We want a powered standing trainer for children who can't stand alone, mostly kids with cerebral palsy in clinics and special schools. The child stands strapped in, held at hips, chest and knees, and steers computer games with ankles and knees while the machine helps or resists each of the four joints. This is the large size, for children up to 50 kg in shoes up to 250 mm long, and they may put all their weight on one foot. Figure on 60 a year.

Ankles: at least 20° toes up and 14° toes down. Shins: upright to 20° forward. All at 20°/s or better, in 30-minute sessions with the knees moving half the time. Each knee pushes with up to 200 N, the tray and the chest support each take 150 N, and a child who sags puts the full 500 N on one side of the rear hip support. By hand, the tray top should adjust 170 mm around 1.15 m above the floor, the middle of the hip pads from 0.8 to 0.95 m, and the knee supports by 80 mm. Helpers need to get the child in from behind. If the power fails or someone hits the stop, the child must stay held.

It has to roll through a 900 mm door, take no more than 1.2 m of floor length and stay under 55 kg so two people can lift it. It runs from our external 24 V medical supply, 450 W at most, connects to the games computer by USB, and has to go through IEC 60601-1. It gets wiped down between children. Build cost should stay under €6,500. We have the usual rehab-equipment workshop: machining, sheet and tube work, welding, printing and assembly, plus outside suppliers for coating, casting, moulding, extrusion, upholstery and electronics.

## Design

## What one child asks of four joints

A 50 kg child weighs about 500 N. On one foot, with the weight 125 mm ahead of the ankle, that is 500 × 0.125 = 62 N m. A 200 N knee push at the highest support, 326 mm above the pivot, is 65 N m. Twenty degrees a second on a 100 mm crank needs 35 mm/s.

## Ankle and shin on one line

Each knee support stands on a post that turns about the ankle's own axis, so it follows the shin without sliding along it. The axis lies 208 mm above the floor and 77 mm above the mat. Two rails, 606 mm apart, pass outside the feet. The actuators lie along them, where they add no length.

| Choice | Taken | Alternative, and why it loses |
|---|---|---|
| Drive | Ball screw on a crank | A gear motor on the joint: only 13 mm is free between foot hanger and rail, so the rails would move outward |
| Screw | Ball screw, 80% efficient, with a brake | A self-locking screw is under 50% efficient: 60 W × 0.85 × 0.5 / 0.04 m/s = 638 N, or 52 N m at the ankle's shortest lever; 62 are needed |
| Rails | Steel tube 41.3 × 1.6 | Aluminium of the same section: one foot twists the rail with 88 N m, and the foot sinks up to 3 mm instead of 1 |
| Covers and cups | Printed ABS | Moulded: a tool for 120 to 240 pieces a year works against the cost limit |

## One actuator, four times

A 60 W, 7200 rpm motor with a 6:1 gear turns a 12 × 2 ball screw at 1200 rpm. The rod moves at 40 mm/s and pushes 60 × 0.85 × 0.8 / 0.04 = 1020 N. One design for all four joints, apart from the sleeve that ends the inward stroke, keeps batches at 240 a year and setting-up cost low.

| | Ankle | Knee |
|---|---|---|
| Crank | 101 mm | 90 mm |
| Shortest lever in the range | 81 mm | 79 mm |
| Needed | 62 N m | 65 N m |
| Continuous / peak | 82 / 87 N m | 80 / 102 N m |
| Speed | 22°/s | 25°/s |

A double-row angular contact bearing takes the thrust. An acetal slider keeps side load off the nut. Fixed stops catch the nut, through rubber buffers, just past each end of its range, whatever the controller does.

## Holding the child when the current stops

A ball screw runs backwards under load, so each motor has a spring-applied 0.14 N m brake. Through gear and screw it holds 0.14 × 6 × 2π / 0.002 = 2.6 kN, twice the knee's peak. The stop button has two contacts: one drops the motor relay and the brake coils, the other switches the motor bridges off. A second microcontroller reads angles, currents and temperatures through its own inputs and can cut the drives by itself. It keeps limits taught for each child and permits nothing without them.

## The pivot that carries everything

The foot hangs in two 6003 bearings, 44 mm apart, and the knee post turns between them on a ground sleeve. A 17 mm shoulder bolt clamps the stack to a socket welded through both walls of the rail. With one-foot load and peak rod force, the outer bearing sees up to about 2.5 kN, against a static rating of about 3.2 kN.

Each foot tray is 295 mm long. Its sole plate rests on two 1000 N load cells, and the mat stands 2.8 mm above the rim, so a wide shoe loads only the cells.

## Sliding tubes that mustn't turn

Tray and hip frame each slide on two tubes, which stops them turning. Their knobs hold by friction, and slack ones alone would drop the child by up to 180 mm. So an 8 mm ball-lock pin goes through each of these tubes just above its collar, in one of a row of holes 20 mm apart. The frame is let down on its pins before the knobs are tightened, so heights go in steps of 19 mm. A pin left in a higher hole catches late.

Knee stems and rear gates slide on one tube each, so they have 4.8 mm walls with a 3 mm keyway and a steel key. A child sagging on the end of a gate bar makes 500 × 0.199 = 100 N m; at 14.2 mm radius and on 36 × 2.3 mm of flank that is about 85 MPa. Drawn right back, the gate reaches a window in its tube and swings up to let the child in.

## Pieces and how they are made

At 60 machines a year, stock tube, plate and bar beat anything that needs its own tool.

| Pieces | Material | Process and what it asks |
|---|---|---|
| Main tube, rear legs, spacers | S355 | Bent or sawn, notched, welded; 70 mm bend radius, 4 mm vents |
| Tray bow, hip stems | S235 | Bent at 55 mm radius; 2 mm wall under the knobs' studs; 8.3 mm cross holes for the locking pins |
| Knee stems, gate tubes | S355 | Sawn, keyways milled |
| Deck pan, wheel lugs | S235 | Laser-cut; pan folded; welded in |
| Actuator shells; rods | Aluminium 6061; stainless 304 | Turned; fine threads with reliefs |
| Nut sliders, rod guides, collars, glides | Acetal | Turned; collar seats sized after welding |
| Anchors, hangers, foot trays, knee housings | Aluminium 6061 | Milled, anodised |
| Foot arms | Aluminium 7075 | Milled |
| Pivot bolts; sleeves | 42CrMo4; stainless 420 | Turned; sleeves hardened and ground |
| Knee cups, heel cups, knee covers, knob saddles | ABS | Printed |
| Tray | Polycarbonate | Routed; oversize holes let it grow |
| Pads | Foam on aluminium 5052 plate | Routed with a wipeable skin; plate laser-cut |

Bought: gear motors with brakes, ball screws, bearings, bushes, load cells, angle sensors, castors, wheels, knobs, locking pins, straps and a medical USB isolator.

## Cables inside the rails

Motor cables arch from the actuators into the rails. Sensor cables loop past the pivot with slack for its travel. All run inside the rails, through grommets, to one board in the deck. Plugs are keyed.

## Building and servicing

Weld, size the seats, then coat. Fit wheels and pull cables. Build actuators from the bearing housing outward; the cap goes on straight with three screws, so the motor cable isn't twisted. Hangers go on the sockets, then anchors, actuators and knee supports. Wire and close the deck; slide in hip frame and tray last, each with its locking pins. An actuator comes off once its anchor pin and one eye screw are drawn; its cable then unplugs from the motor under the rear cap.

## Check against the brief

| Target | Verdict |
|---|---|
| 50 kg on one foot | Torque met with the weight up to 160 mm ahead of the ankle: 82 N m, for 62 at 125 mm. Structure to be proof-loaded |
| 200 N at each knee | Torque met: 80 N m for 65. Structure to be proof-loaded |
| Tray and chest 150 N, rear hip 500 N | To be tested, with the grip of the height knobs, which hold by friction, and with the locking pins that catch hip frame and tray if the knobs are slack; gate key about 85 MPa |
| Ankle 20° up, 14° down | Met: 25° and 16° |
| Shin upright to 20° forward | Met at every knee height: 24° at the lowest, 30° at the highest; upright too, since the post starts at 13° and the shin lies at least 16° behind it |
| 20°/s | Met: 22°/s at the slower joint |
| Tray 170 mm around 1.15 m | Met: 1045 to 1238 mm, in steps of 19 mm |
| Hip pads 0.8 to 0.95 m | Met: 798 to 972 mm, in steps of 19 mm |
| Knee supports 80 mm | Met: 100 mm |
| Shoes 250 mm | Met: 277 mm sole |
| Entry from behind | Met: both gates swing up |
| Strapped in, held at hips, chest and knees | Missed so far: pads and cups hold these places, but only the feet have straps, and nothing lies behind the chest. A chest strap and its anchor points must be added; they aren't in the model yet |
| 900 mm door | Met: 783 mm, gates shut, castors turned outward |
| 1.2 m floor length | Met: about 1.0 m, tray raised |
| Under 55 kg | Expected: the pieces add up to about 49 kg; to be weighed |
| 24 V, 450 W | Met: 15.4 A for motors + 1 A = 394 W |
| Held without power | 2.6 kN by calculation; to be tested |
| 30-minute duty | To be tested; barrel estimated at 43 °C |
| USB to the games computer | Met: isolated type B socket in the deck's rear wall. Steering the games, and help or resistance at each joint, can't be shown until the software is written |
| Wiped down between children | To be tested: coated and anodised metal, skinned pads. Weak spot: the locking pins' holes are open, and what runs into a hip stem reaches the cables in the rail. The free holes need plugs before release; none are drawn |
| IEC 60601-1 | To be tested, once the chest strap, the hole plugs, the knee stems' height sensors and both controllers' software exist |
| €6,500 | Not costed; served by one actuator design, stock tube and no moulds |

Trade-offs I accept, and one more miss that stays open:
- A fully limp 50 kg child may need an estimated 87 N m at a knee. That is above the continuous 80 and within the peak 102, so only for short periods.
- Toes-down travel stops at 16°, which keeps the toe edge 53 mm above the floor.
- The shin's range shifts by about 6° with knee height, so limits must be taught after the supports are set. A support moved later makes them wrong and nothing notices: that need is missed. Before release, each knee stem needs a height sensor that cancels them. Its kind, its place on the moving post and its way to the board have to be worked out; the model doesn't have it. Both controllers' software is still to be written.
- At constant full force the screw lasts (2200/1020)³ = 10 million turns, about 140 hours of motion. At half force it lasts eight times that. It is a service part. A worn-out nut could let a joint go, so the controller adds up turns and force and refuses to start at a limit. An endurance test has to set that limit before release.

design.py (build123d, millimetres) builds the pieces and their assembly, and ends with product, the parts list, where each made piece names the folder of its shop programs. Its other words: bodies: what moves as one, the first standing still; joins: how the copies of a body hold; joints: a tree, each at 0 in the pose drawn; stops: copies that meet at the end of a range; loops: pins that close a linkage; couples: gears, screws, belts and cables; cables: drawn only; order: each copy with the way it comes from, and how far; show: about six seconds of the product at work; carries: the load of its use; yearly: how many are made in a year; spec: the ratings, loads, sizes and flows of such a product; drives: what moves each axis; tools: tool points with their payload. Part 1 of 4:

FILE: design.py
"""Interactive standing trainer for children, large frame: two powered ankles and two powered knee posts.

x runs across (+x is the child's left), y rearward, z up. Ankles and knee posts turn about one line at y = 0.
"""

from collections import defaultdict, namedtuple
from functools import cache
from math import acos, atan2, cos, degrees, hypot, radians, sin, sqrt, tan

from build123d import *


INCH = 25.4
SIDES = {"left": 1, "right": -1}

# Tubes and sheet
TUBE_D = 1.625 * INCH  # base, legs, posts, motor tubes
SLIDE_D = 1.375 * INCH  # what slides in them
HIP_D = 1.5 * INCH
GATE_D = 1.25 * INCH
SPACER_D = 0.875 * INCH
WALL, SLIDE_WALL, STEM_WALL = 1.6, 2, 3 / 16 * INCH  # the sliding tubes bear the knobs' studs, knee stems and gate tubes a keyway
HEAVY_WALL = 3  # posts
MOUTH_BORE = {TUBE_D: 38.5, HIP_D: 35.5}  # the collars' seats, sized after welding
VENT_D = 4  # closed tubes breathe and drain here in welding and coating
TUBE_BEND, SLIDE_BEND, HIP_BEND = 70, 55, 65  # centre-line radii
COAT_PLAY = 0.3  # on the diameter, for the powder
NOTCH_EAR = 6  # a notched tube stops this far short of the other's axis
COVER_T, PAN_T, PLATE_T, LUG_T = 1.9, 2.28, 3.04, 4.76

# Base. Rail places are (x, back along the rail, up from it), leg places (x, back, up along the leg), both from the ankle axis.
HALF = 303
AXIS_Z = 208
RAIL_SLOPE = 15
LEAN = 14
FRONT = -520
UPRIGHT_BACK, LEG_BACK = 158, 246
MOUTH = 421  # top of legs and uprights
SPACER_AT = (74, 387)
LEG_FOOT_Z = 120
UPRIGHT_RIVET, LEG_RIVET = 72, -125
UPRIGHT_VENT, LEG_VENT, STEM_VENT = 388, -138, 520
RIVET_D, RIVET_BULB, RIVET_TAIL = 4, 6, 6
SENSOR_ENTRY, FOOT_ENTRY, MOTOR_ENTRY = -50, -190, -432  # where cables enter a rail
SMALL_GROMMET, KNEE_GROMMET, MOTOR_GROMMET, LARGE_GROMMET = (8, 5), (10, 7), (10, 7), (18, 14)  # hole, bore
MOTOR_CABLE, SENSOR_CABLE, LEAD, SUPPLY_LEAD, CORE = 6, 3, 2, 4, 1.4

# Castors and wheels
CASTOR_D, CASTOR_W, CASTOR_GAP, CASTOR_TRAIL, CASTOR_H = 100, 56, 30, 32, 106
CASTOR_TREAD = 9
CASTOR_SWIVEL = -31
CASTOR_STEM = (10, 15)
WHEEL_D, WHEEL_W, WHEEL_CORE, WHEEL_SLEEVE = 80, 24, 54, 27.6
WHEEL_X, WHEEL_Y = 230, -440
AXLE_D = 8

# Deck
DECK_BACK = -400
DECK_DEPTH = 40  # inside
PAN_HALF = 196
PAN_FLOOR = -TUBE_D / 2  # the floor's top is level with the front tube's underside
DECK_TOP = PAN_FLOOR + DECK_DEPTH
PAN_FRONT = FRONT + TUBE_D / 2  # the front wall lies against the front tube
GASKET_W, GASKET_T, GASKET_GAP = 6, 3, 2  # foam between walls and cover
COVER_INSET = 13  # from the tube's centre line
COVER_SCREW = (154, -482)
STOP_AT, PANEL_AT = (-181, -435), (210, -450)
PANEL_SIZE = (64, 44, 0.8)
TAIL_X = 184  # slot for the key panel's tail
LUG_CABLE, PAN_CABLE, CABLE_UP = -450, -460, 4
INLET_X, SWITCH_X, USB_X = 162, -150, 0  # in the rear wall
SWITCH_CUT, PANEL_HOLE, INLET_HOLE = (19.4, 13.2), 16.4, 21.4  # with room for the powder
USB_CUT, USB_UP, USB_PITCH = (17, 15), 2, 29  # the isolator's plastic nose keeps the socket's shell off the frame
ISOLATOR = (22, 18, 40)
BOARD_SIZE = (270, 84, 1.6)
BOARD_BACK = -446
BOARD_POSTS = [(s * x, y) for s in (1, -1) for x, y in ((112, 1), (112, 25), (17, -35), (17, 31))]
STANDOFF_L = 10
BOARD_UP = PAN_FLOOR - PAN_T + STANDOFF_L
# Sockets on the board; those of the two sides are mirrored.
SIDE_PLUGS = {"knee motor": (128, -32), "ankle motor": (128, -13), "foot cells": (128, 4), "knee cell": (128, 16.5), "angles": (128, 30.5)}
PEG_X, PEGS = 130.4, {"knee motor": (-2.35, 2.35), "ankle motor": (-3.85, 3.85)}  # Micro-Fit 3.0, eight and ten ways
DECK_PLUGS = {"supply": (90, 32), "switch": (-98, 33), "stop": (-98, 16), "keys": (98, 14), "usb": (23, 12)}

# Telescopes
COLLAR_H, COLLAR_LIP, LINER_L = 8, 1.5, {TUBE_D: 42, HIP_D: 22}
SLIDE_PLAY = 0.6  # liner to bare tube
SOFT_PRESS = 0.08  # acetal in tube
GLIDE_HEAD, GLIDE_SHANK, GLIDE_PLAY, SHANK_PLAY = 8, 20, 0.6, 0.3
PLUG_PIN_D, PLUG_PIN_AT = 3, 10  # spring pins through tube and plug
KNOB_DROP = 30  # stud below the tube's mouth
KNOB_M = 8
BOSS_D, BOSS_L = 0.5 * INCH, 12
SADDLE_TOP, SADDLE_D = 38, (38, 22)
KNOB_D, PAD_KNOB_D, KNOB_HUB, KNOB_HEAD = 46, 40, (16, 8), 15
LONG_STUD, SHORT_STUD, PAD_STUD, JAW_STUD, CHEST_STUD = 25, 16, 30, 40, 30
STOP_RING = (37.4, 35.3, 12)  # outside, bore, length
LOCK_PIN, LOCK_HOLE, LOCK_PITCH = (8, 45, 9.5), 8.3, 20  # the pin's diameter, grip and width over its balls; its holes along a sliding tube
COLLAR_PIN_D, COLLAR_PIN_AT = 2.5, 12  # under the hip bow
DOG_D, DOG_L, DOG_SCREW_L = 5.5, 4, 12  # dog-point screw ISO 4028 M8x12; it holds the posts' keys and guides the knee supports
DOG_SLOT, DOG_GAP, KEY_BOSS_L = DOG_D + 0.2, 0.6, 8  # the gap lies between its thread and the slotted tube

# Anchors of the actuators
ANCHOR_BACK, ANCHOR_UP = -372, 60
ANCHOR_HALF, ANCHOR_R, ANCHOR_WAIST, ANCHOR_BODY = 26, 18, 32, 38
ANCHOR_SPLIT = 1
ANCHOR_SCREW = 29.5
PIN_D, BUSH_D = 8, 10
EYE_SHOULDER, EYE_PILOT, EYE_THREAD = 25, 9, 13  # the eye's shoulder screw is sunk into what carries it
DOWEL_D = 5

# Actuator, along its axis from the anchor pin
CAP_D, CAP_FLATS, CAP_NECK, CAP_COLLAR, CAP_END = 34, 28, 19, 23, 42
CAP_ROOM = (29, 21)  # diameter, floor
PLUG_ROOM = (20, 8)  # width and floor of the pocket for the motor's plug and its loose cores
CAP_CABLE, CAP_SLEEVE, CAP_SLEEVE_L = 10, 7.5, 24
CAP_SEAT, CAP_SCREW = 37.3, 28.5  # the cap's seat in the motor tube, and its three flush screws
TUBE_END, CONE_END, GUIDE_END, WIPER_END = 172, 182, 282, 289
MOTOR_BORE = 36.9
GUIDE_D, GUIDE_WALL, GUIDE_BORE = 33.7, 4.5, 26.5  # heavy 1 inch pipe, bored through
ROD_D, ROD_BORE = 0.875 * INCH, 16.7
BARREL_M, GUIDE_M, WIPER_M, ROD_M, FINE = 38, 32, 28, 18, 1  # fine threads
RELIEF, UNDERCUT, OVERCUT = 2.5, 1.6, 0.3  # thread reliefs: width, and diameters under and over the thread
MOTOR_D, MOTOR_L, GEAR_L, MOTOR_FACE = 36, 78.5, 21.5, 124
BRAKE, ENCODER = (28, 14), (26, 5)  # behind the motor
MOTOR_SOCKET, MOTOR_PLUG, PLUG_SEAT = (13, 9, 5), (11, 7, 9), 4  # two rows of four at 2 mm pitch
MOTOR_PCD, MOTOR_PILOT, MOTOR_SHAFT = 28, 22, (8, 12)
FLANGE_T, FLANGE_DOWEL = 5, 15.5
FLANGE_DOWEL_PRESS = 0.02  # in the bearing housing
FLANGE_SLOT_PLAY, FLANGE_SLOT_SPAN = 0.05, 0.2  # the second dowel's radial slot: across the dowel, and between its centres
CUSHION_T = 4
FORK_D, FORK_FROM, FORK_SLOT, FORK_SPLIT = 16, 127, (3.4, 8), 137
DRIVE_PIN_AT, FORK_PIN_AT, CROSS_PIN_D = 131.5, 141.5, 3
THRUST_AT, THRUST = 146, (10, 30, 14)  # double-row angular contact bearing 3200
SCREW_D, SCREW_LEAD, SCREW_END = 12, 2, 272  # ball screw 12x2
NUT_BACK, NUT_BODY, NUT_L = 137, (20, 20), 30  # from the rod's eye; diameter and length behind its threaded nose
SLIDER_LIP, SLIDER_PLAY = 2, 0.3  # the acetal cup round the nut
NUT_BUFFER, ROD_BUFFER = (26, 16, 3), (26, 22.3, 3)  # rubber behind and before the slider
NUT_STOP, STOP_FLANGE = {"ankle": 167, "knee": 184}, 3  # drawn in, the nut ends here
EYE_NECK, EYE_END, EYE_FLATS = 16, 30, 15.6
WIPER_FROM = 264.5  # run out, the nut ends here

# Ankle: x from the middle plane, z from the axis
ANKLE_POSE = 6  # toes down
ANKLE_RANGE = (-25, 16)  # toes down, the foot tray stays over 50 above the floor
POST_X = 242
CHEEK_GAP, CHEEK_T, HANGER_W = 30, 12, 44
HANGER_IN, HANGER_OUT = POST_X - CHEEK_GAP / 2 - CHEEK_T, POST_X + CHEEK_GAP / 2 + CHEEK_T
ANKLE_BEARING = (17, 35, 10)  # 6003
ANKLE_SEAT, LOOSE_SEAT, BEARING_FLOAT = 34.98, 35.02, 0.2  # N7 in the outer cheek; H7, and deeper, in the inner one
BLOCK_TOP, BLOCK_BOTTOM = 23, 92
CHEEK_SCREWS, CHEEK_DOWEL = (44, 76), (13, 58)
ARM_T, ARM_STEP, ARM_NOSE, ARM_SCREW = 19, 8, 16, 11
ARM_PIN, ARM_PIN_DEPTH = 9.5, 9
HANGER_TIE = 60
CRANK = 101
SOCKET_D, SOCKET_TIP, SOCKET_PILOT, PIVOT_M = INCH, 16, 16, 12
SLEEVE_D = 20
BOLT_HEAD = (22, 7)
READER = (20, 14, 4.5)
READER_DROP, READER_SCREW = 26, 6
RING_D = 34
KNEE_RING, RING_GROOVE = (30.4, 2.5), (30.3, 5 / 32 * INCH, 2)  # bore, thickness; inside, width, depth

# Foot: y from the axis, z from the foot tray's underside
FOOT_X, FOOT_DROP = 128, BLOCK_BOTTOM + ARM_STEP
HEEL, TOE = 80, -215
HEEL_R, BALL_HALF, TOE_HALF, TOE_R = 52, 66, 57, 30
FLARE, BALL = (-28, -80), -155
FOOT_T, FOOT_FLOOR, FOOT_RIM, FOOT_EDGE = 20, 5, 8, 2
CELL = (70, 20, 9)
CELL_PITCH, CELL_GAUGE, CELL_PAD = 56, 10, 14
CELLS_AT = ((-2, 1), (-120, -1))  # middle, and the way to the live end
CELL_STEP, OVERLOAD_GAP, OVERLOAD_L = 1, 0.4, 6  # from a cell's live end to the floor and to its stop screw
FOOT_SCREW, FOOT_PAD = (30, 12), 12
FOOT_CABLE = -61
AMPLIFIER = (30, 14, 4)
FOOT_SOCKET, FOOT_PLUG = (8, 12), (10, 16, 22)  # M8 sensor connector: thread and length; the angled plug's diameter, drop and reach
MAT_T = 4  # its top stands nearly 3 above the rim, so that a wide sole loads the cells alone
HEEL_CUP_H, HEEL_CUP_FRONT, HEEL_CUP_EDGE = 66, -12, 2.5
STRAP_AT, STRAP_SLOPE, STRAP_RISE, STRAP_W, STRAP_T = (14, 8), 40, 80, 22, 2.5
RIM_SCREWS = (-96, -138)

# Knee post: z up along it from the axis
POST_POSE = 17  # leaning forward
POST_RANGE = (13, 47)  # the shin lies 17 to 23 behind the post, by the knee's height; each child's own limits lie within
HUB_D, HUB_W, HUB_R, HUB_NECK, HUB_SHOULDER, HUB_TOP = 44, 26.6, 17, 24, 28, 50
POST_BUSH = (SLEEVE_D, 23, 11.5, 30, 1.5)  # bore, seat, length, flange, its thickness
HUB_FLARE = 12
POST_SCREW = 39
POST_MOUTH, POST_BORE = 200, 36  # bored through after welding
STUD_AT, STUD_D, STUD_CONE, STUD_TIE = 90, (1.25 * INCH, 13), (22, 43), 46  # its wide root spreads the rod's force on the tube
KNEE_AT = 316
KNEE_TRAVEL = (-90, 10)
KEY_W, KEY_T, KEY_ENDS, KEY_DOG = 10, 3.7, (-3, 19), 17  # the key's end centres and its screw, up from the knob
KEYWAY_W, KEYWAY_DEPTH, KEY_WINDOW = KEY_W + 0.1, 3, KEY_W + 0.4  # in the back of the knee stem, and in the collar
LOBE_TOP, LOBE_D = 29, (26, 21)  # the saddle covers the key's boss too
KNEE_ARM = (58, 267)
KNEE_X, TIE_X = 120, 216
KNEE_SPACING, HOUSING_DOG = (-36, 4), 50  # inward; the screw under the housing's outer end
HOUSING = (116, 84)
HOUSING_BACK, HOUSING_FRONT, HOUSING_BOSS = -22, 23, 31
HOUSING_POCKET = (84, 16, 30, -16)  # length, width, middle, floor
KNEE_COVER_T, COVER_SCREWS = 2, (49, 34)
COVER_RIB = (42, 28, 6)  # across the cover, over the arm: width at the foot and the top, height
CUP_BACK, CUP_HALF, CUP_R, CUP_FLOOR, CUP_GAP = -80, 65, 56, 8, 2
CARRIER, CARRIER_FLOOR, CARRIER_CHEEK, CARRIER_PLAY = (104, 70, 11.5), 5, 16, 0.2  # inside the cup
CUP_SCREW = (56.5, 12)  # seat from the middle, and height
KNEE_LINER = (5, 80, 70)  # thickness, height, half angle
CAP_H, ARM_STOP_D = 4, 40  # tube caps

# Hip frame
HIP_Z, HIP_HALF, HIP_FRONT, HIP_BACK = 827, 255, -385, 115
HIP_TRAVEL = (-70, 110)
STEM_ANGLE, STEM_SHORT = 45, 12  # its end stops short of the bow's axis
GATE_KNOB = -198
GATE_Y, GATE_BAR, GATE_TRAVEL = 199, (56, 281), (-60, 40)
GATE_SWING = 90  # upward, once it is drawn right back
GATE_KEY, GATE_KEY_AT = (44, 8, 12.7), 68  # length, width, height; under the hip bow
KEY_OPENING = (18, 14)  # diameter and pitch of three holes that run together and let the key through the bow's wall
GATE_KEY_PLAY, GATE_WINDOW_R = 0.2, 3.5
KEY_SEAT, KEY_SEAT_EDGE, KEY_PIN_DOWN = (56, 30, 6), 1.5, 3.5  # length, width, corner radius; chamfer; the key's pin below its outer face
SIDE_PAD_Y, SIDE_PAD_BACK, REAR_PAD_X = -32, 4.1, 114

# Pads and their brackets: (away from the child, up) from the tube's centre
PAD, PAD_R = (125, 200, 26), 30
PAD_INSET = 8
BRACKET_W, BRACKET_WALL, BRACKET_FILLET = 44, 6, 3.3
BAR_D, BAR_AT, BAR_SEAT, BAR_PLAY = 20, (-4, 94), 12, 0.06
CLAMP_R, CLAMP_SLOPE, CLAMP_KNOB, CLAMP_TIP = 16.5, -55, 23, 34
SLIT = 7  # wide enough for an end mill
JAW_IN, JAW_GAP, JAW_OUT, JAW_KNOB, JAW_TOP = -15, 1, 27, 27, 41
EAR_IN, EAR_OUT, EAR_SCREW, EAR_END = -13, 17, 6, 11.5  # the ears under the tube, the last two from its underside
KNUCKLE = (35, 44, 58)  # reach, underside, top
LUG_H, LUG_BASE, LUG_R, LUG_W = 32, 50, 15, 20
LUG_FOOT, LUG_SCREW, LUG_SINK, CLINCH_D = 8, 20, 11, 6.4  # screws from behind into clinch nuts
LUG_AT = BRACKET_W / 2 + 0.5 + LUG_W / 2
HIP_BAR_UP = 55  # above the pad's middle
PAD_TILT = {"Side": 6.6, "Rear": 8.6, "Chest": 1}  # its lower edge away from the child
PAD_FLIP = -117.4  # the other way, up and over

# Tray
TRAY_BOW_Z, TRAY_BOW_FRONT = 1113, -584
TRAY_TRAVEL = (-100, 100)
TRAY_W, TRAY_BACK, TRAY_FRONT, TRAY_T, TRAY_R = 700, -198, -610, 8, 30
TRAY_LIFT, TRAY_WASHER = 3.5, (15, 5.3, 1)
TRAY_Z = TRAY_BOW_Z + SLIDE_D / 2 + TRAY_LIFT
TRAY_SCREWS = [(s * x, y) for s in (1, -1) for x, y in ((HALF, -240), (170, TRAY_BOW_FRONT))]
GRIP_D, GRIP_Z, GRIP_Y = 41, 986, -191
CHEST_BAR_Y, CHEST_FOOT = -229, (46, 14, 64)  # foot: underside, thickness, tip
CHEST_KNOB, CHEST_DOWEL, CHEST_TRAVEL = 40, 55, 60
CHEST_RAIL, CHEST_RAIL_T = (60, 104), 3.42
CROSS_D, CROSS_Y = INCH, -335  # the tube across the bow
CROSS_SAW, CROSS_GAP = 33.5, 0.4  # its notches touch at the ears and are free at the throat, so that it can be swung in
CHEST_PLATE_L = 155  # from the tray's rear edge over that tube

# Frames
RAIL = Pos(0, 0, AXIS_Z) * Rot(RAIL_SLOPE, 0, 0)
LEGS = Pos(0, 0, AXIS_Z) * Rot(LEAN, 0, 0)
ANKLE = Pos(0, 0, AXIS_Z) * Rot(ANKLE_POSE, 0, 0)
POST = Pos(0, 0, AXIS_Z) * Rot(POST_POSE, 0, 0)
X, Y, Z = Vector(1, 0, 0), Vector(0, 1, 0), Vector(0, 0, 1)
UP = (Align.CENTER, Align.CENTER, Align.MIN)
CUT = Mode.SUBTRACT


def point(frame, *place):
    return (frame * Pos(*place)).position


def way(frame, direction):
    return point(frame, *direction) - frame.position


def facing(at, z, x=None):
    return Plane(tuple(at), x_dir=x, z_dir=z).location


def up_leg(back, z):
    """How far up a leg or upright the height z lies."""
    return (z - AXIS_Z - back * sin(radians(LEAN))) / cos(radians(LEAN))


def bore_of(d):
    return d - 2 * (SLIDE_WALL if d in (SLIDE_D, GATE_D) else WALL)


# Holes and threads
PITCH = {3: 0.5, 4: 0.7, 5: 0.8, 6: 1, 8: 1.25, 10: 1.5, 12: 1.75}
CLEAR = {3: 3.4, 4: 4.5, 5: 5.5, 6: 6.6, 8: 9}
Drilling = namedtuple("Drilling", "kind at along d depth blind sink")


def drilled(at, along, d, depth, sink=0, blind=False):
    return Drilling("drill", Vector(at), Vector(along), d, depth, blind, sink)


def sunk(at, along, m, depth):
    """For a countersunk screw, ISO 10642."""
    return drilled(at, along, CLEAR[m], depth, sink=2.24 * m)


def reamed(at, along, d, depth, blind=False):
    return Drilling("ream", Vector(at), Vector(along), d, depth, blind, 0)


def tapped(at, along, m, depth, blind=True):
    return Drilling("tap", Vector(at), Vector(along), m, depth, blind, 0)


def core_of(hole):
    """Diameter and depth of the drilled hole under a thread or a reamed seat."""
    if hole.kind == "tap":
        return round(hole.d - PITCH[hole.d] + 0.01, 1), hole.depth + 3 * PITCH[hole.d] * hole.blind
    if hole.kind == "ream":
        return round(hole.d - (0.2 if hole.d <= 13 else 0.5), 1), hole.depth + 1.5 * hole.blind
    return hole.d, hole.depth


def drill(holes):
    for hole in holes:
        with Locations(facing(hole.at, hole.along)):
            Cylinder(hole.d / 2, hole.depth, align=UP, mode=CUT)
            if hole.blind and hole.kind != "drill":
                d, depth = core_of(hole)
                Cylinder(d / 2, depth, align=UP, mode=CUT)
            if hole.sink:
                Cone(hole.sink / 2, 0, hole.sink / 2, align=UP, mode=CUT)


def thread(male, d, pitch, z0, z1):
    return {"male": male, "d": d, "pitch": pitch, "from": [0, 0, z0], "to": [0, 0, z1]}


def threads_of(holes):
    return [{"male": False, "d": h.d, "pitch": PITCH[h.d], "from": list(h.at), "to": list(h.at + h.along * h.depth)} for h in holes if h.kind == "tap"]


# Features
def rounds(*steps, mode=Mode.ADD):
    """Cylinders about z: (diameter, from, to)."""
    for d, z0, z1 in steps:
        with Locations((0, 0, min(z0, z1))):
            Cylinder(d / 2, abs(z1 - z0), align=UP, mode=mode)


def bores(*steps):
    rounds(*steps, mode=CUT)


def slab(xs, ys, zs, mode=Mode.ADD):
    with Locations((min(xs), min(ys), min(zs))):
        Box(*(max(v) - min(v) for v in (xs, ys, zs)), align=Align.MIN, mode=mode)


def rims(builder, *circles):
    """The round edges about z at (diameter, z)."""
    found = builder.edges().filter_by(GeomType.CIRCLE)
    return [e for e in found for d, z in circles if abs(e.radius - d / 2) < 1e-3 and (e.arc_center - Vector(0, 0, z)).length < 1e-3]


def corners(sketch):
    """The vertices at which a sketch's outline has a kink."""
    ends = [(e @ t, e % t) for e in sketch.edges() for t in (0, 1)]
    ways = lambda v: [w for p, w in ends if (p - Vector(v)).length < 1e-4]
    return [v for v in sketch.vertices() if ways(v)[0].cross(ways(v)[-1]).length > 0.02]


def inside_corners(sketch):
    """Those of the corners that point into the material."""
    ends = [(e @ t, (e % t) * (1 - 2 * t)) for e in sketch.edges() for t in (0, 1)]
    between = lambda v: sum((w for p, w in ends if (p - Vector(v)).length < 1e-4), Vector()).normalized()
    return [v for v in corners(sketch) if not sketch.faces()[0].is_inside(Vector(v) + between(v) * 0.2)]


def flats(width, z0, z1):
    for s in (1, -1):
        slab((s * width / 2, s * width * 2), (-width * 2, width * 2), (z0, z1), CUT)


def notch(at, along, d):
    """The seat of a tube's end on another tube."""
    with Locations(facing(at, along)):
        Cylinder(d / 2, 4 * d, mode=CUT)


def bent(points, radius, d, bore):
    with BuildLine() as path:
        FilletPolyline(*points, radius=radius)
    with BuildSketch(Plane(points[0], z_dir=points[1] - points[0])) as section:
        Circle(d / 2)
        Circle(bore / 2, mode=CUT)
    sweep(section.sketch, path.wire())


def straight(d, z0, z1, bore=None):
    rounds((d, z0, z1))
    bores((bore or bore_of(d), z0, z1))


def wall_hole(frame, at, side, d, tube=TUBE_D):
    """Through one wall of a tube whose centre line passes the point."""
    out = way(frame, side)
    return drilled(point(frame, *at) + out * tube / 2, -out, d, tube / 4)


def mouth_seat(at, along, tube):
    """For a collar's liner."""
    return drilled(at, along, MOUTH_BORE[tube], LINER_L[tube] + 1, blind=True)


def slot(plane, ends, width, depth):
    """Sunk from the plane, between two centres on its x axis."""
    with BuildSketch(plane) as outline:
        with Locations((sum(ends) / 2, 0)):
            SlotCenterToCenter(abs(ends[1] - ends[0]), width)
    extrude(outline.sketch, -depth, mode=CUT)


def pin_hole(z, tube, along=X):
    """Right across a tube on the z axis, or across its plug."""
    return drilled(Z * z - along * tube / 2, along, PLUG_PIN_D, tube)


def eye_seat(at, along):
    """Pilot and thread for a shoulder screw, ISO 7379."""
    return [reamed(at, along, PIN_D, EYE_PILOT), tapped(Vector(at) + along * EYE_PILOT, along, 6, EYE_THREAD)]


def both(points):
    """A path for one side, continued in mirror image."""
    return [*points, *(Vector(-p.X, p.Y, p.Z) for p in points[::-1])]


HERE = Location()

# ---------------------------------------------------------------- Base weldment
BOSS_HOLE = BOSS_D + 0.1
MAIN_PATH = both([point(LEGS, HALF, UPRIGHT_BACK, MOUTH), point(RAIL, HALF, UPRIGHT_BACK / cos(radians(RAIL_SLOPE - LEAN)), 0), point(RAIL, HALF, FRONT, 0)])
MAIN_HOLES = [
    hole
    for s in SIDES.values()
    for hole in (
        wall_hole(LEGS, (s * HALF, UPRIGHT_BACK, MOUTH - KNOB_DROP), -Y, BOSS_HOLE),
        wall_hole(LEGS, (s * HALF, UPRIGHT_BACK, UPRIGHT_RIVET), -Y, RIVET_D + 0.1),
        wall_hole(LEGS, (s * HALF, UPRIGHT_BACK, UPRIGHT_VENT), -s * X, VENT_D),
        *(wall_hole(LEGS, (s * HALF, UPRIGHT_BACK, up), Y, VENT_D) for up in SPACER_AT),  # vents of the spacers
        wall_hole(RAIL, (s * HALF, 0, 0), -s * X, SOCKET_D + 0.1),
        wall_hole(RAIL, (s * HALF, 0, 0), s * X, SOCKET_TIP + 0.5),
        wall_hole(RAIL, (s * HALF, SENSOR_ENTRY, 0), -s * X, KNEE_GROMMET[0]),
        wall_hole(RAIL, (s * HALF, FOOT_ENTRY, 0), -Z, SMALL_GROMMET[0]),
        wall_hole(RAIL, (s * HALF, ANCHOR_BACK, 0), -s * X, DOWEL_D + 0.2),
        wall_hole(RAIL, (s * HALF, MOTOR_ENTRY, 0), Z, MOTOR_GROMMET[0]),
        wall_hole(RAIL, (s * HALF, MOTOR_ENTRY, 0), -Z, MOTOR_GROMMET[0]),
        wall_hole(RAIL, (s * HALF, MOTOR_ENTRY, 0), -s * X, LARGE_GROMMET[0]),
    )
]
MAIN_SEATS = [mouth_seat(point(LEGS, s * HALF, UPRIGHT_BACK, MOUTH), way(LEGS, -Z), TUBE_D) for s in SIDES.values()]


@cache
def make_main_tube():
    """Front bow, sloping rails and uprights in one length."""
    with BuildPart() as tube:
        bent(MAIN_PATH, TUBE_BEND, TUBE_D, bore_of(TUBE_D))
        drill(MAIN_HOLES + MAIN_SEATS)
    return tube.part


LEG_FOOT = up_leg(LEG_BACK, LEG_FOOT_Z)
LEG_HOLES = [wall_hole(HERE, (0, 0, MOUTH - KNOB_DROP), Y, BOSS_HOLE), wall_hole(HERE, (0, 0, LEG_RIVET), -Y, RIVET_D + 0.1), wall_hole(HERE, (0, 0, LEG_VENT), -Y, VENT_D)]
LEG_SEATS = [mouth_seat((0, 0, MOUTH), -Z, TUBE_D)]


@cache
def make_rear_leg():
    with BuildPart() as leg:
        straight(TUBE_D, LEG_FOOT - TUBE_D, MOUTH)
        split(bisect_by=Plane((0, 0, LEG_FOOT), z_dir=way(Rot(-LEAN, 0, 0), Z)))  # level with the floor
        drill(LEG_HOLES + LEG_SEATS)
    return leg.part


SPACER_SPAN = LEG_BACK - UPRIGHT_BACK
SPACER_HALF = SPACER_SPAN / 2 - sqrt(TUBE_D**2 - SPACER_D**2) / 2 - 0.5
SPACER_NOTCHES = [((0, 0, s * SPACER_SPAN / 2), Y, TUBE_D) for s in (1, -1)]


@cache
def make_spacer():
    with BuildPart() as spacer:
        straight(SPACER_D, -SPACER_HALF, SPACER_HALF)
        for seat in SPACER_NOTCHES:
            notch(*seat)
    return spacer.part


CASTOR_PLUG_H = LEG_FOOT_Z - CASTOR_H
CASTOR_PLUG_HOLES = [tapped((0, 0, 0), Z, CASTOR_STEM[0], CASTOR_PLUG_H, blind=False)]


@cache
def make_castor_plug():
    with BuildPart() as plug:
        rounds((TUBE_D, 0, CASTOR_PLUG_H))
        fillet(rims(plug, (TUBE_D, 0)), 7)
        drill(CASTOR_PLUG_HOLES)
    return plug.part


BOSS_HOLES, KEY_BOSS_HOLES = ([tapped((0, 0, length), -Z, KNOB_M, length, blind=False)] for length in (BOSS_L, KEY_BOSS_L))


def tapped_boss(length, holes):
    with BuildPart() as boss:
        rounds((BOSS_D, 0, length))
        chamfer(rims(boss, (BOSS_D, length)), 0.5)
        drill(holes)
    return boss.part


@cache
def make_knob_boss():
    return tapped_boss(BOSS_L, BOSS_HOLES)


@cache
def make_key_boss():
    return tapped_boss(KEY_BOSS_L, KEY_BOSS_HOLES)


SOCKET_L = HALF + TUBE_D / 2 - 0.6 - HANGER_OUT  # its tip is plug-welded and dressed flush
PIVOT_THREAD = 18
SOCKET_HOLES = [reamed((0, 0, 0), Z, ANKLE_BEARING[0], SOCKET_PILOT), tapped((0, 0, SOCKET_PILOT), Z, PIVOT_M, PIVOT_THREAD + 3)]


@cache
def make_pivot_socket():
    """Passes through both walls of the rail. Its nose bears on the inner ring alone."""
    with BuildPart() as socket:
        rounds((BOLT_HEAD[0], 0, 1), (SOCKET_D, 1, SOCKET_L - 7), (SOCKET_TIP, SOCKET_L - 7, SOCKET_L))
        chamfer(rims(socket, (SOCKET_TIP, SOCKET_L), (SOCKET_D, SOCKET_L - 7)), 1)
        drill(SOCKET_HOLES)
        chamfer(rims(socket, (ANKLE_BEARING[0], 0)), 0.5)
    return socket.part


PAN_BEND = 2 * PAN_T  # outside radius
PAN_WING = HALF - COVER_INSET
PAN_FLAT_HALF = PAN_HALF - PAN_BEND
STANDOFF_D = 4.2
PAN_HOLES = [(x, BOARD_BACK + y, STANDOFF_D) for x, y in BOARD_POSTS] + [(s * COVER_SCREW[0], COVER_SCREW[1], CLEAR[4]) for s in (1, -1)]


PAN_FLAT = (PAN_FRONT + PAN_BEND, DECK_BACK - PAN_BEND)
WALL_FROM, WALL_TOP = PAN_FLOOR + PAN_T, DECK_TOP - GASKET_GAP  # a wall's flat part
CORNER_GAP = 0.5  # closed by welding; the gaps between the bends drain the box


def pan_front_wall():
    """In (x, up)."""
    with BuildSketch() as wall:
        with Locations((0, WALL_FROM)):
            Rectangle(2 * PAN_FLAT_HALF, WALL_TOP - WALL_FROM, align=(Align.CENTER, Align.MIN))
        with Locations((0, WALL_TOP)):
            Rectangle(2 * PAN_HALF, WALL_TOP - WALL_FROM - PAN_T, align=(Align.CENTER, Align.MAX))
    return wall.sketch


def pan_rear_wall():
    """In (x, up): it reaches from rail to rail."""
    with BuildSketch() as wall:
        add(pan_front_wall())
        with Locations((0, DECK_TOP)):
            Rectangle(2 * PAN_WING, DECK_DEPTH - 2 * PAN_BEND, align=(Align.CENTER, Align.MAX))
            Rectangle(2 * PAN_HALF + GASKET_W, 2 * GASKET_GAP, mode=CUT)
        with Locations((HALF, 0), (-HALF, 0)):
            Circle(TUBE_D / 2, mode=CUT)
            Rectangle(TUBE_D, TUBE_D, align=(Align.CENTER, Align.MAX), mode=CUT)
        with Locations((INLET_X, 2)):
            Circle(INLET_HOLE / 2, mode=CUT)
        with Locations((SWITCH_X, 2)):
            Rectangle(*SWITCH_CUT, mode=CUT)
        with Locations((USB_X, USB_UP)):
            RectangleRounded(*USB_CUT, 1, mode=CUT)
            with GridLocations(USB_PITCH, 0, 2, 1):
                Circle(CLEAR[3] / 2, mode=CUT)
    return wall.sketch


def pan_end_wall():
    """In (back, up)."""
    with BuildSketch() as wall:
        with Locations((PAN_FLAT[0], WALL_FROM)):
            Rectangle(PAN_FLAT[1] - PAN_FLAT[0], WALL_TOP - WALL_FROM, align=Align.MIN)
        with Locations((sum(PAN_FLAT) / 2, WALL_TOP)):
            Rectangle(DECK_BACK - PAN_FRONT - 2 * (PAN_T + CORNER_GAP), WALL_TOP - WALL_FROM - PAN_T, align=(Align.CENTER, Align.MAX))
        with Locations((PAN_CABLE, CABLE_UP)):
            Circle(LARGE_GROMMET[0] / 2, mode=CUT)
    return wall.sketch


def pan_floor():
    with BuildSketch() as floor:
        with Locations((0, PAN_FLAT[0])):
            Rectangle(2 * PAN_FLAT_HALF, PAN_FLAT[1] - PAN_FLAT[0], align=(Align.CENTER, Align.MIN))
        for x, y, d in PAN_HOLES:
            with Locations((x, y)):
                Circle(d / 2, mode=CUT)
    return floor.sketch


@cache
def make_deck_pan():
    """The electronics' box; its rear wall is the base's cross member. What runs off the cover passes outside its front wall."""
    with BuildPart() as pan:
        extrude(Plane.XY.offset(PAN_FLOOR) * pan_floor(), -PAN_T)
        extrude(Plane.XZ.offset(-DECK_BACK) * pan_rear_wall(), PAN_T)
        extrude(Plane.XZ.offset(-PAN_FRONT) * pan_front_wall(), -PAN_T)
        folds = [((-PAN_FLAT_HALF, y), X, out, 2 * PAN_FLAT_HALF) for y, out in zip(PAN_FLAT, (-Y, Y))]
        for s in (1, -1):
            extrude(Plane.YZ.offset(s * PAN_HALF) * pan_end_wall(), -s * PAN_T)
            folds.append(((s * PAN_FLAT_HALF, PAN_FLAT[0]), Y, s * X, PAN_FLAT[1] - PAN_FLAT[0]))
        for start, along, out, length in folds:
            plane = Plane((*start, WALL_FROM), x_dir=out, z_dir=out.cross(Z))
            with BuildSketch(plane):
                Circle(PAN_BEND)
                Circle(PAN_T, mode=CUT)
                Rectangle(PAN_BEND, PAN_BEND, align=(Align.MIN, Align.MAX), mode=Mode.INTERSECT)
            extrude(amount=length, dir=along)
    return pan.part


@cache
def make_deck_gasket():
    """Stuck under the cover; the pan's walls press into it."""
    middle = (2 * PAN_HALF - PAN_T, DECK_BACK - PAN_FRONT - PAN_T)
    with BuildPart() as gasket:
        with BuildSketch():
            with Locations((0, (DECK_BACK + PAN_FRONT) / 2)):
                RectangleRounded(*(side + GASKET_W for side in middle), 2)
                Rectangle(*(side - GASKET_W for side in middle), mode=CUT)
        extrude(amount=GASKET_T)
    return gasket.part


AXLE_AT = point(RAIL.inverse(), 0, WHEEL_Y, WHEEL_D / 2)


@cache
def make_wheel_lug():
    """In (back, up), from the pan's rear wall to the front tube."""
    back, front = DECK_BACK - PAN_T, FRONT + COVER_INSET
    with BuildPart() as lug:
        with BuildSketch() as outline:
            ear = [(AXLE_AT.Y + s * 13, AXLE_AT.Z - 14) for s in (-1, 1)]
            Polygon((back, DECK_TOP), (front, DECK_TOP), (front, PAN_FLOOR), *ear, (back, PAN_FLOOR + 2 * PAN_T), align=None)
            fillet(outline.vertices().group_by(Axis.Y)[0], 14)
            with Locations((FRONT, 0)):
                Circle(TUBE_D / 2, mode=CUT)
            with Locations((AXLE_AT.Y, AXLE_AT.Z)):
                Circle(AXLE_D / 2 + 0.15, mode=CUT)
            with Locations((LUG_CABLE, CABLE_UP)):
                Circle(LARGE_GROMMET[0] / 2, mode=CUT)
        extrude(amount=LUG_T)
    return lug.part


@cache
def make_deck_cover():
    with BuildPart() as cover:
        with BuildSketch() as outline:
            with Locations((0, FRONT + COVER_INSET)):
                Rectangle(2 * PAN_WING, DECK_BACK + 2 - FRONT - COVER_INSET, align=(Align.CENTER, Align.MIN))
            fillet(outline.vertices().group_by(Axis.Y)[-1], 3)
            fillet(outline.vertices().group_by(Axis.Y)[0], TUBE_BEND - COVER_INSET - 8)
            with Locations(*((s * COVER_SCREW[0], COVER_SCREW[1]) for s in (1, -1))):
                Circle(CLEAR[4] / 2, mode=CUT)
            with Locations(STOP_AT):
                Circle(PANEL_HOLE / 2, mode=CUT)
            with Locations((TAIL_X, PANEL_AT[1])):
                SlotOverall(20, 4, rotation=90, mode=CUT)
        extrude(amount=COVER_T)
    return cover.part


@cache
def make_controller_board():
    with BuildPart() as board:
        with BuildSketch():
            Rectangle(*BOARD_SIZE[:2])
            with Locations(*BOARD_POSTS):
                Circle(1.6, mode=CUT)
            with Locations(*((s * PEG_X, SIDE_PLUGS[name][1] + y) for s in (1, -1) for name, pegs in PEGS.items() for y in pegs)):
                Circle(1.5, mode=CUT)
        extrude(amount=BOARD_SIZE[2])
    return board.part


# ---------------------------------------------------------------- Telescopes
def collar(outer, inner, holes=()):
    """Lines a tube's mouth, which lies at z = 0."""
    seat, bore, liner = MOUTH_BORE[outer] + SOFT_PRESS, inner + SLIDE_PLAY, LINER_L[outer]
    with BuildPart() as ring:
        rounds((outer + 2 * COLLAR_LIP, 0, COLLAR_H), (seat, -liner, 0))
        bores((bore, -liner, COLLAR_H))
        fillet(rims(ring, (outer + 2 * COLLAR_LIP, COLLAR_H)), 2)
        chamfer(rims(ring, (seat, -liner), (bore, COLLAR_H)), 0.5)
        drill(holes)
    return ring.part


COLLAR_HOLES = [wall_hole(HERE, (0, 0, -KNOB_DROP), X, CLEAR[KNOB_M])]  # the knob's stud passes here and keeps the collar in


@cache
def make_collar():
    return collar(TUBE_D, SLIDE_D, COLLAR_HOLES)


WINDOW_ENDS = [up - KNOB_DROP for up in KEY_ENDS]


@cache
def make_knee_collar():
    """The key lies in its window and keeps it in."""
    plain = collar(TUBE_D, SLIDE_D)
    with BuildPart() as ring:
        add(plain)
        slot(Plane((TUBE_D / 2, 0, 0), x_dir=Z, z_dir=X), WINDOW_ENDS, KEY_WINDOW, TUBE_D / 4)
    return ring.part


GATE_COLLAR_HOLES = [wall_hole(HERE, (0, 0, -COLLAR_PIN_AT), -X, COLLAR_PIN_D, HIP_D)]


@cache
def make_gate_collar():
    return collar(HIP_D, GATE_D, GATE_COLLAR_HOLES)


def glide(head, inner, bore, hollow):
    """Pinned in the sliding tube's end, which lies at z = 0; its head runs in the outer tube."""
    shank = bore - SHANK_PLAY
    with BuildPart() as plug:
        rounds((head, -GLIDE_HEAD, 0), (shank, 0, GLIDE_SHANK))
        bores((hollow, -GLIDE_HEAD, GLIDE_SHANK))
        chamfer(rims(plug, (head, -GLIDE_HEAD), (shank, GLIDE_SHANK)), 0.5)
        drill([pin_hole(PLUG_PIN_AT, inner)])
    return plug.part


STEM_BORE, GATE_BORE = SLIDE_D - 2 * STEM_WALL, GATE_D - 2 * STEM_WALL
GLIDE_HOLLOW, KNEE_GLIDE_HOLLOW = 16, 10


@cache
def make_glide():
    return glide(bore_of(TUBE_D) - GLIDE_PLAY, SLIDE_D, bore_of(SLIDE_D), GLIDE_HOLLOW)


@cache
def make_knee_glide():
    return glide(POST_BORE - SHANK_PLAY, SLIDE_D, STEM_BORE, KNEE_GLIDE_HOLLOW)


@cache
def make_gate_glide():
    return glide(bore_of(HIP_D) - GLIDE_PLAY, GATE_D, GATE_BORE, GLIDE_HOLLOW)


@cache
def make_stop_ring():
    """Bonded round a sliding tube; it meets the collar's liner while enough tube is still inside."""
    d, bore, length = STOP_RING
    with BuildPart() as ring:
        rounds((d, -length, 0))
        bores((bore, -length, 0))
    return ring.part


BOSS_FROM, HIP_BOSS_FROM = MOUTH_BORE[TUBE_D] / 2 + 0.1, bore_of(HIP_D) / 2 + 0.15
KNOB_CONE, KEY_CONE = (0, SADDLE_D, SADDLE_TOP, BOSS_L), (KEY_DOG, LOBE_D, LOBE_TOP, KEY_BOSS_L)


def saddle(*cones):
    """Hides bosses and their welds: (place, diameters, top, boss length). The tube's axis is x."""
    with BuildPart() as cover:
        for x, ds, top, _ in cones:
            with Locations((x, 0, 10)):
                Cone(ds[0] / 2, ds[1] / 2, top - 10, align=UP)
        notch((0, 0, 0), X, TUBE_D + 0.2)
        chamfer(cover.faces().filter_by(GeomType.CYLINDER).edges().filter_by(GeomType.BSPLINE), 0.9)
        for x, _, top, length in cones:
            with Locations((x, 0, 0)):
                bores((BOSS_D + 0.2, 0, BOSS_FROM + length), (CLEAR[KNOB_M], 0, SADDLE_TOP), (BOSS_D + 7, 0, TUBE_D / 2 + 4))
        slab((-TUBE_D, TUBE_D), (-TUBE_D, TUBE_D), (0, 14), CUT)
    return cover.part


@cache
def make_knob_saddle():
    return saddle(KNOB_CONE)


@cache
def make_post_saddle():
    return saddle(KNOB_CONE, KEY_CONE)


# ---------------------------------------------------------------- Anchors
ANCHOR_PIN_HOLES = [reamed((s * ANCHOR_UP, 0, ANCHOR_HALF), -Z, PIN_D, ANCHOR_HALF - CAP_FLATS / 2) for s in (1, -1)]
ANCHOR_SEAT = ANCHOR_HALF - 6.5
OUTER_ANCHOR_HOLES = ANCHOR_PIN_HOLES + [tapped((s * ANCHOR_SCREW, 0, ANCHOR_SPLIT / 2), Z, 6, 18) for s in (1, -1)]
INNER_ANCHOR_HOLES = [
    *ANCHOR_PIN_HOLES,
    *(drilled((s * ANCHOR_SCREW, 0, ANCHOR_HALF), -Z, CLEAR[6], ANCHOR_HALF) for s in (1, -1)),
    reamed((0, 0, ANCHOR_HALF), -Z, DOWEL_D, ANCHOR_HALF - TUBE_D / 2 + 0.5),
]


def anchor(holes, counterbored):
    """Half of the clamp round a rail, whose axis is y; with the other half it forms a fork at each end."""
    with BuildPart() as half:
        with BuildSketch(Plane.XY.offset(ANCHOR_SPLIT / 2)) as outline:
            Rectangle(2 * ANCHOR_UP, ANCHOR_WAIST)
            with Locations((ANCHOR_UP, 0), (-ANCHOR_UP, 0)):
                Circle(ANCHOR_R)
            fillet(corners(outline), 20)
        extrude(amount=ANCHOR_HALF - ANCHOR_SPLIT / 2)
        for s in (1, -1):
            slab((s * ANCHOR_BODY, s * 2 * ANCHOR_UP), (-ANCHOR_UP, ANCHOR_UP), (0, CAP_FLATS / 2 + 0.3), CUT)
        notch((0, 0, 0), Y, TUBE_D)
        if counterbored:
            with Locations(*((s * ANCHOR_SCREW, 0, ANCHOR_SEAT) for s in (1, -1))):
                Cylinder(5.5, ANCHOR_HALF, align=UP, mode=CUT)
        drill(holes)
    return half.part


@cache
def make_outer_anchor():
    return anchor(OUTER_ANCHOR_HOLES, False)


@cache
def make_inner_anchor():
    return anchor(INNER_ANCHOR_HOLES, True)


ANCHOR_PIN_D, ANCHOR_PIN_HALF = 5 / 16 * INCH, ANCHOR_HALF + 0.1  # ground bar
ANCHOR_PIN_TAPS = [tapped((0, 0, s * ANCHOR_PIN_HALF), -s * Z, 5, 10) for s in (1, -1)]


@cache
def make_anchor_pin():
    with BuildPart() as pin:
        rounds((ANCHOR_PIN_D, -ANCHOR_PIN_HALF, ANCHOR_PIN_HALF))
        chamfer(pin.edges().filter_by(GeomType.CIRCLE), 0.4)
        drill(ANCHOR_PIN_TAPS)
    return pin.part


# ---------------------------------------------------------------- Actuator
CAP_WAYS = [way(Rot(0, 0, angle), X) for angle in range(30, 360, 120)]
CAP_SPIGOT = CAP_SEAT - 0.05
PLUG_ROOM_ENDS = [s * (CAP_ROOM[0] - 0.2 - PLUG_ROOM[0]) / 2 for s in (-1, 1)]
CAP_HOLES = [
    reamed((CAP_FLATS / 2, 0, 0), -X, BUSH_D, CAP_FLATS),
    drilled((0, CAP_CABLE, PLUG_ROOM[1]), -Z, CAP_SLEEVE, PLUG_ROOM[1] + CAP_D / 2),
    *(tapped(Z * CAP_SCREW + out * CAP_SPIGOT / 2, -out, 3, (CAP_SPIGOT - CAP_ROOM[0]) / 2 + 0.2, blind=False) for out in CAP_WAYS),
]


@cache
def make_rear_cap():
    """It goes straight into the motor tube, so that the motor's cable is never twisted."""
    with BuildPart() as cap:
        Sphere(CAP_D / 2)
        rounds((CAP_D, 0, CAP_NECK), (TUBE_D, CAP_NECK, CAP_COLLAR), (CAP_SPIGOT, CAP_COLLAR, CAP_END))
        bores((CAP_ROOM[0], CAP_ROOM[1], CAP_END))
        slot(Plane((0, 0, CAP_ROOM[1]), x_dir=Y, z_dir=Z), PLUG_ROOM_ENDS, PLUG_ROOM[0], CAP_ROOM[1] - PLUG_ROOM[1])
        chamfer(rims(cap, (CAP_SPIGOT, CAP_END), (TUBE_D, CAP_NECK)), 0.8)
        flats(CAP_FLATS, -CAP_D, CAP_NECK)
        drill(CAP_HOLES)
    return cap.part


BARREL_THREAD = 12
MOTOR_TUBE_THREADS = [thread(False, BARREL_M, FINE, TUBE_END - BARREL_THREAD, TUBE_END)]
MOTOR_TUBE_HOLES = [sunk(Z * CAP_SCREW + out * TUBE_D / 2, -out, 3, 3) for out in CAP_WAYS]


def threaded_mouth(builder, m, at, depth):
    """A fine inside thread with its relief and lead-in; depth runs along z, either way."""
    relief = RELIEF if depth > 0 else -RELIEF
    bores((m, at, at + depth), (m + OVERCUT, at + depth, at + depth + relief))
    chamfer(rims(builder, (m, at)), 0.2)


@cache
def make_motor_tube():
    with BuildPart() as tube:
        rounds((TUBE_D, CAP_COLLAR, TUBE_END))
        bores((MOTOR_BORE, CAP_COLLAR, TUBE_END), (CAP_SEAT, CAP_COLLAR, CAP_END + 1))
        chamfer(rims(tube, (CAP_SEAT, CAP_COLLAR)), 0.3)
        threaded_mouth(tube, BARREL_M, TUBE_END, -BARREL_THREAD)
        drill(MOTOR_TUBE_HOLES)
    return tube.part


@cache
def make_motor_cushion():
    """Squeezed between cap and motor."""
    with BuildPart() as ring:
        rounds((MOTOR_D - 0.5, 0, CUSHION_T))
        bores((BRAKE[0] + 1, 0, CUSHION_T))
    return ring.part


SPIGOT_D = MOTOR_BORE - 0.5  # clear of the drawn bore; the thread centres it
HOUSING_FROM = MOTOR_FACE + FLANGE_T
MOTOR_SCREWS = [(MOTOR_PCD / 2 * cos(radians(a)), MOTOR_PCD / 2 * sin(radians(a))) for a in range(45, 360, 90)]
FLANGE_HOLES = [
    *(sunk((x, y, HOUSING_FROM), -Z, 3, FLANGE_T) for x, y in MOTOR_SCREWS),
    reamed((FLANGE_DOWEL, 0, HOUSING_FROM), -Z, CROSS_PIN_D, FLANGE_T),
]
FLANGE_SLOT_W, FLANGE_SLOT_ENDS = CROSS_PIN_D + FLANGE_SLOT_PLAY, [s * FLANGE_SLOT_SPAN / 2 - FLANGE_DOWEL for s in (-1, 1)]


@cache
def make_motor_flange():
    """Takes the face of a 36 mm planetary gearbox: pilot 22, four M3 on 28. One dowel locates it, the other clocks it in a slot."""
    with BuildPart() as flange:
        rounds((SPIGOT_D, MOTOR_FACE, HOUSING_FROM))
        bores((MOTOR_PILOT + 0.1, MOTOR_FACE, MOTOR_FACE + 2.5), (FORK_D + 1, MOTOR_FACE, HOUSING_FROM))
        chamfer(rims(flange, (SPIGOT_D, MOTOR_FACE), (MOTOR_PILOT + 0.1, MOTOR_FACE)), 0.3)
        drill(FLANGE_HOLES)
        slot(Plane.XY.offset(HOUSING_FROM), FLANGE_SLOT_ENDS, FLANGE_SLOT_W, FLANGE_T)
    return flange.part


THRUST_END = THRUST_AT + THRUST[2]
GUIDE_THREAD = (TUBE_END + 0.5, CONE_END - 1)

HOUSING_THREADS = [thread(True, BARREL_M, FINE, TUBE_END - BARREL_THREAD, TUBE_END - RELIEF), thread(False, GUIDE_M, FINE, *GUIDE_THREAD)]
BEARING_HOUSING_HOLES = [reamed((s * FLANGE_DOWEL, 0, HOUSING_FROM), Z, CROSS_PIN_D - FLANGE_DOWEL_PRESS, 6, blind=True) for s in (1, -1)]


@cache
def make_bearing_housing():
    """Joins motor tube and guide tube, and seats the screw's thrust bearing."""
    with BuildPart() as housing:
        lead_in = (BARREL_M - SPIGOT_D) / 2
        rounds((SPIGOT_D, HOUSING_FROM, TUBE_END - RELIEF), (BARREL_M, TUBE_END - BARREL_THREAD + lead_in, TUBE_END - RELIEF))
        with Locations((0, 0, TUBE_END - BARREL_THREAD)):
            Cone(SPIGOT_D / 2, BARREL_M / 2, lead_in, align=UP)
        rounds((BARREL_M - UNDERCUT, TUBE_END - RELIEF, TUBE_END), (TUBE_D, TUBE_END, TUBE_END + 2))
        with Locations((0, 0, TUBE_END + 2)):
            Cone(TUBE_D / 2, GUIDE_D / 2 + 1, CONE_END - TUBE_END - 2, align=UP)
        bores((THRUST[1] - 5, HOUSING_FROM, THRUST_AT), (THRUST[1], THRUST_AT, THRUST_END))
        bores((GUIDE_M - 1.08 * FINE, THRUST_END, CONE_END), (GUIDE_M + OVERCUT, GUIDE_THREAD[0] - RELIEF, GUIDE_THREAD[0]))
        bores((GUIDE_M, *GUIDE_THREAD), (GUIDE_D + 0.1, GUIDE_THREAD[1], CONE_END))
        chamfer(rims(housing, (SPIGOT_D, HOUSING_FROM)), 0.5)
        chamfer(rims(housing, (GUIDE_D + 0.1, CONE_END)), 0.3)
        drill(BEARING_HOUSING_HOLES)
    return housing.part


FORK_HOLES = [reamed((0, FORK_D / 2, FORK_PIN_AT), -Y, CROSS_PIN_D, FORK_D)]


@cache
def make_drive_fork():
    """Pinned on the screw against the bearing's inner ring; the motor's cross pin lies in its slot."""
    with BuildPart() as fork:
        rounds((FORK_D, FORK_FROM, THRUST_AT))
        bores((MOTOR_SHAFT[0] + 0.2, FORK_FROM, FORK_SPLIT), (THRUST[0], FORK_SPLIT, THRUST_AT))
        chamfer(rims(fork, (FORK_D, FORK_FROM), (FORK_D, THRUST_AT), (THRUST[0], THRUST_AT)), 0.4)
        slab((-FORK_D, FORK_D), (-FORK_SLOT[0] / 2, FORK_SLOT[0] / 2), (FORK_FROM, FORK_FROM + FORK_SLOT[1]), CUT)
        drill(FORK_HOLES)
    return fork.part


GUIDE_FROM = THRUST_END + STOP_FLANGE
STOP_BORE, STOP_RECESS = 17, 25


def nut_stop(end):
    """Its flange lies on the thrust bearing's outer ring; its sleeve ends the stroke."""
    with BuildPart() as sleeve:
        rounds((GUIDE_M - UNDERCUT, THRUST_END, GUIDE_FROM), (GUIDE_BORE - 0.3, GUIDE_FROM, end))
        bores((STOP_BORE, THRUST_END, end), (STOP_RECESS, THRUST_END, THRUST_END + 1))
        chamfer(rims(sleeve, (GUIDE_BORE - 0.3, end)), 0.3)
    return sleeve.part


@cache
def make_ankle_nut_stop():
    return nut_stop(NUT_STOP["ankle"])


@cache
def make_knee_nut_stop():
    return nut_stop(NUT_STOP["knee"])


WIPER_THREAD = 12
GUIDE_THREADS = [thread(True, GUIDE_M, FINE, GUIDE_THREAD[0], CONE_END - RELIEF - 0.5), thread(False, WIPER_M, FINE, GUIDE_END - WIPER_THREAD, GUIDE_END)]


@cache
def make_guide_tube():
    """Its nose clamps the nut stop and the thrust bearing's outer ring; the nut's slider runs in its machined bore."""
    last = CONE_END - RELIEF - 0.5
    with BuildPart() as tube:
        rounds((GUIDE_M - UNDERCUT, GUIDE_FROM, last + RELIEF), (GUIDE_M, GUIDE_THREAD[0], last), (GUIDE_D, last + RELIEF, GUIDE_END))
        bores((GUIDE_BORE, GUIDE_FROM, GUIDE_END))
        chamfer(rims(tube, (GUIDE_M, GUIDE_THREAD[0])), 0.6)
        threaded_mouth(tube, WIPER_M, GUIDE_END, -WIPER_THREAD)
    return tube.part


WIPER_THREADS = [thread(True, WIPER_M, FINE, GUIDE_END - WIPER_THREAD + 1, GUIDE_END - RELIEF)]


@cache
def make_rod_guide():
    """Guides and wipes the rod, and stops the nut."""
    first, bore = GUIDE_END - WIPER_THREAD + 1, ROD_D + 0.15
    with BuildPart() as guide:
        rounds((WIPER_M - UNDERCUT, first, GUIDE_END), (GUIDE_BORE - 0.3, WIPER_FROM, first), (WIPER_M, first, GUIDE_END - RELIEF), (GUIDE_D, GUIDE_END, WIPER_END))
        bores((bore, WIPER_FROM, WIPER_END))
        chamfer(rims(guide, (GUIDE_D, WIPER_END)), 2)
        chamfer(rims(guide, (WIPER_M, first), (bore, WIPER_FROM)), 0.6)
    return guide.part


NUT_SHOULDER = NUT_BODY[1] - NUT_BACK
ROD_FROM, ROD_THREAD = NUT_SHOULDER + SLIDER_LIP, 16
ROD_THREADS = [thread(False, ROD_M, FINE, ROD_FROM, ROD_FROM + ROD_THREAD), thread(False, ROD_M, FINE, -EYE_NECK - ROD_THREAD, -EYE_NECK)]


@cache
def make_nut_slider():
    """Keeps side loads off the ball nut and backs the buffers; its lip lies between nut and rod."""
    d = GUIDE_BORE - SLIDER_PLAY
    with BuildPart() as slider:
        rounds((d, -NUT_BACK, ROD_FROM))
        chamfer(slider.edges().filter_by(GeomType.CIRCLE), 0.4)
        bores((NUT_BODY[0] + 0.1, -NUT_BACK, NUT_SHOULDER), (ROD_M + 0.2, NUT_SHOULDER, ROD_FROM))
    return slider.part


@cache
def make_rod():
    with BuildPart() as rod:
        rounds((ROD_D, ROD_FROM, -EYE_NECK))
        bores((ROD_BORE, ROD_FROM, -EYE_NECK))
        threaded_mouth(rod, ROD_M, ROD_FROM, ROD_THREAD)
        threaded_mouth(rod, ROD_M, -EYE_NECK, -ROD_THREAD)
    return rod.part


EYE_HOLES = [reamed((EYE_FLATS / 2, 0, 0), -X, BUSH_D, EYE_FLATS)]
EYE_THREADS = [thread(True, ROD_M, FINE, -EYE_END, -EYE_NECK - RELIEF)]


@cache
def make_rod_eye():
    with BuildPart() as eye:
        Sphere(ROD_D / 2)
        rounds((ROD_D, -EYE_NECK, 0), (ROD_M - UNDERCUT, -EYE_END, -EYE_NECK), (ROD_M, -EYE_END, -EYE_NECK - RELIEF))
        chamfer(rims(eye, (ROD_M, -EYE_END)), 0.8)
        flats(EYE_FLATS, 2 - EYE_NECK, ROD_D)
        drill(EYE_HOLES)
    return eye.part


# ---------------------------------------------------------------- Ankle and foot
PIVOT_SHANK = HANGER_OUT - HANGER_IN + SOCKET_PILOT - 1
PIVOT_THREADS = [thread(True, PIVOT_M, PITCH[PIVOT_M], -PIVOT_SHANK - PIVOT_THREAD, -PIVOT_SHANK - 3.5)]
PIVOT_KEY = (8, 6)  # hexagon socket: across flats, depth


@cache
def make_pivot_bolt():
    """The common shaft of ankle and knee post; tightened to 50 N m, it clamps sleeve and inner rings with 20 kN."""
    d, end = ANKLE_BEARING[0] - 0.01, -PIVOT_SHANK - PIVOT_THREAD
    with BuildPart() as bolt:
        rounds((BOLT_HEAD[0], 0, BOLT_HEAD[1]), (d, -PIVOT_SHANK, 0), (PIVOT_M - 2.6, end, -PIVOT_SHANK), (PIVOT_M, end, -PIVOT_SHANK - 3.5))
        chamfer(rims(bolt, BOLT_HEAD, (PIVOT_M, end)), 1.3)
        chamfer(rims(bolt, (d, -PIVOT_SHANK)), 0.8)
        with BuildSketch(Plane.XY.offset(BOLT_HEAD[1])):
            RegularPolygon(PIVOT_KEY[0] / 2, 6, major_radius=False)
        extrude(amount=-PIVOT_KEY[1], mode=CUT)
        bores((PIVOT_KEY[0], BOLT_HEAD[1] - PIVOT_KEY[1] - 2, BOLT_HEAD[1]))
        with Locations((0, 0, end)):
            Cone(1.5, 0, 1.5, align=UP, mode=CUT)  # centre hole
    return bolt.part


SLEEVE_HALF = CHEEK_GAP / 2 + CHEEK_T - ANKLE_BEARING[2]
JOURNAL_D, SLEEVE_BORE = SLEEVE_D - 0.03, ANKLE_BEARING[0] + 0.15  # f7


def pivot_sleeve(stock=0):
    with BuildPart() as sleeve:
        rounds((JOURNAL_D + 2 * stock, -SLEEVE_HALF - stock, SLEEVE_HALF + stock))
        chamfer(sleeve.edges().filter_by(GeomType.CIRCLE), 0.3 + 2 * stock)
        bores((SLEEVE_BORE, -SLEEVE_HALF - stock, SLEEVE_HALF + stock))
    return sleeve.part


@cache
def make_pivot_sleeve():
    """Hardened and ground: it spaces the inner rings, and the post's bushes turn on it."""
    return pivot_sleeve()
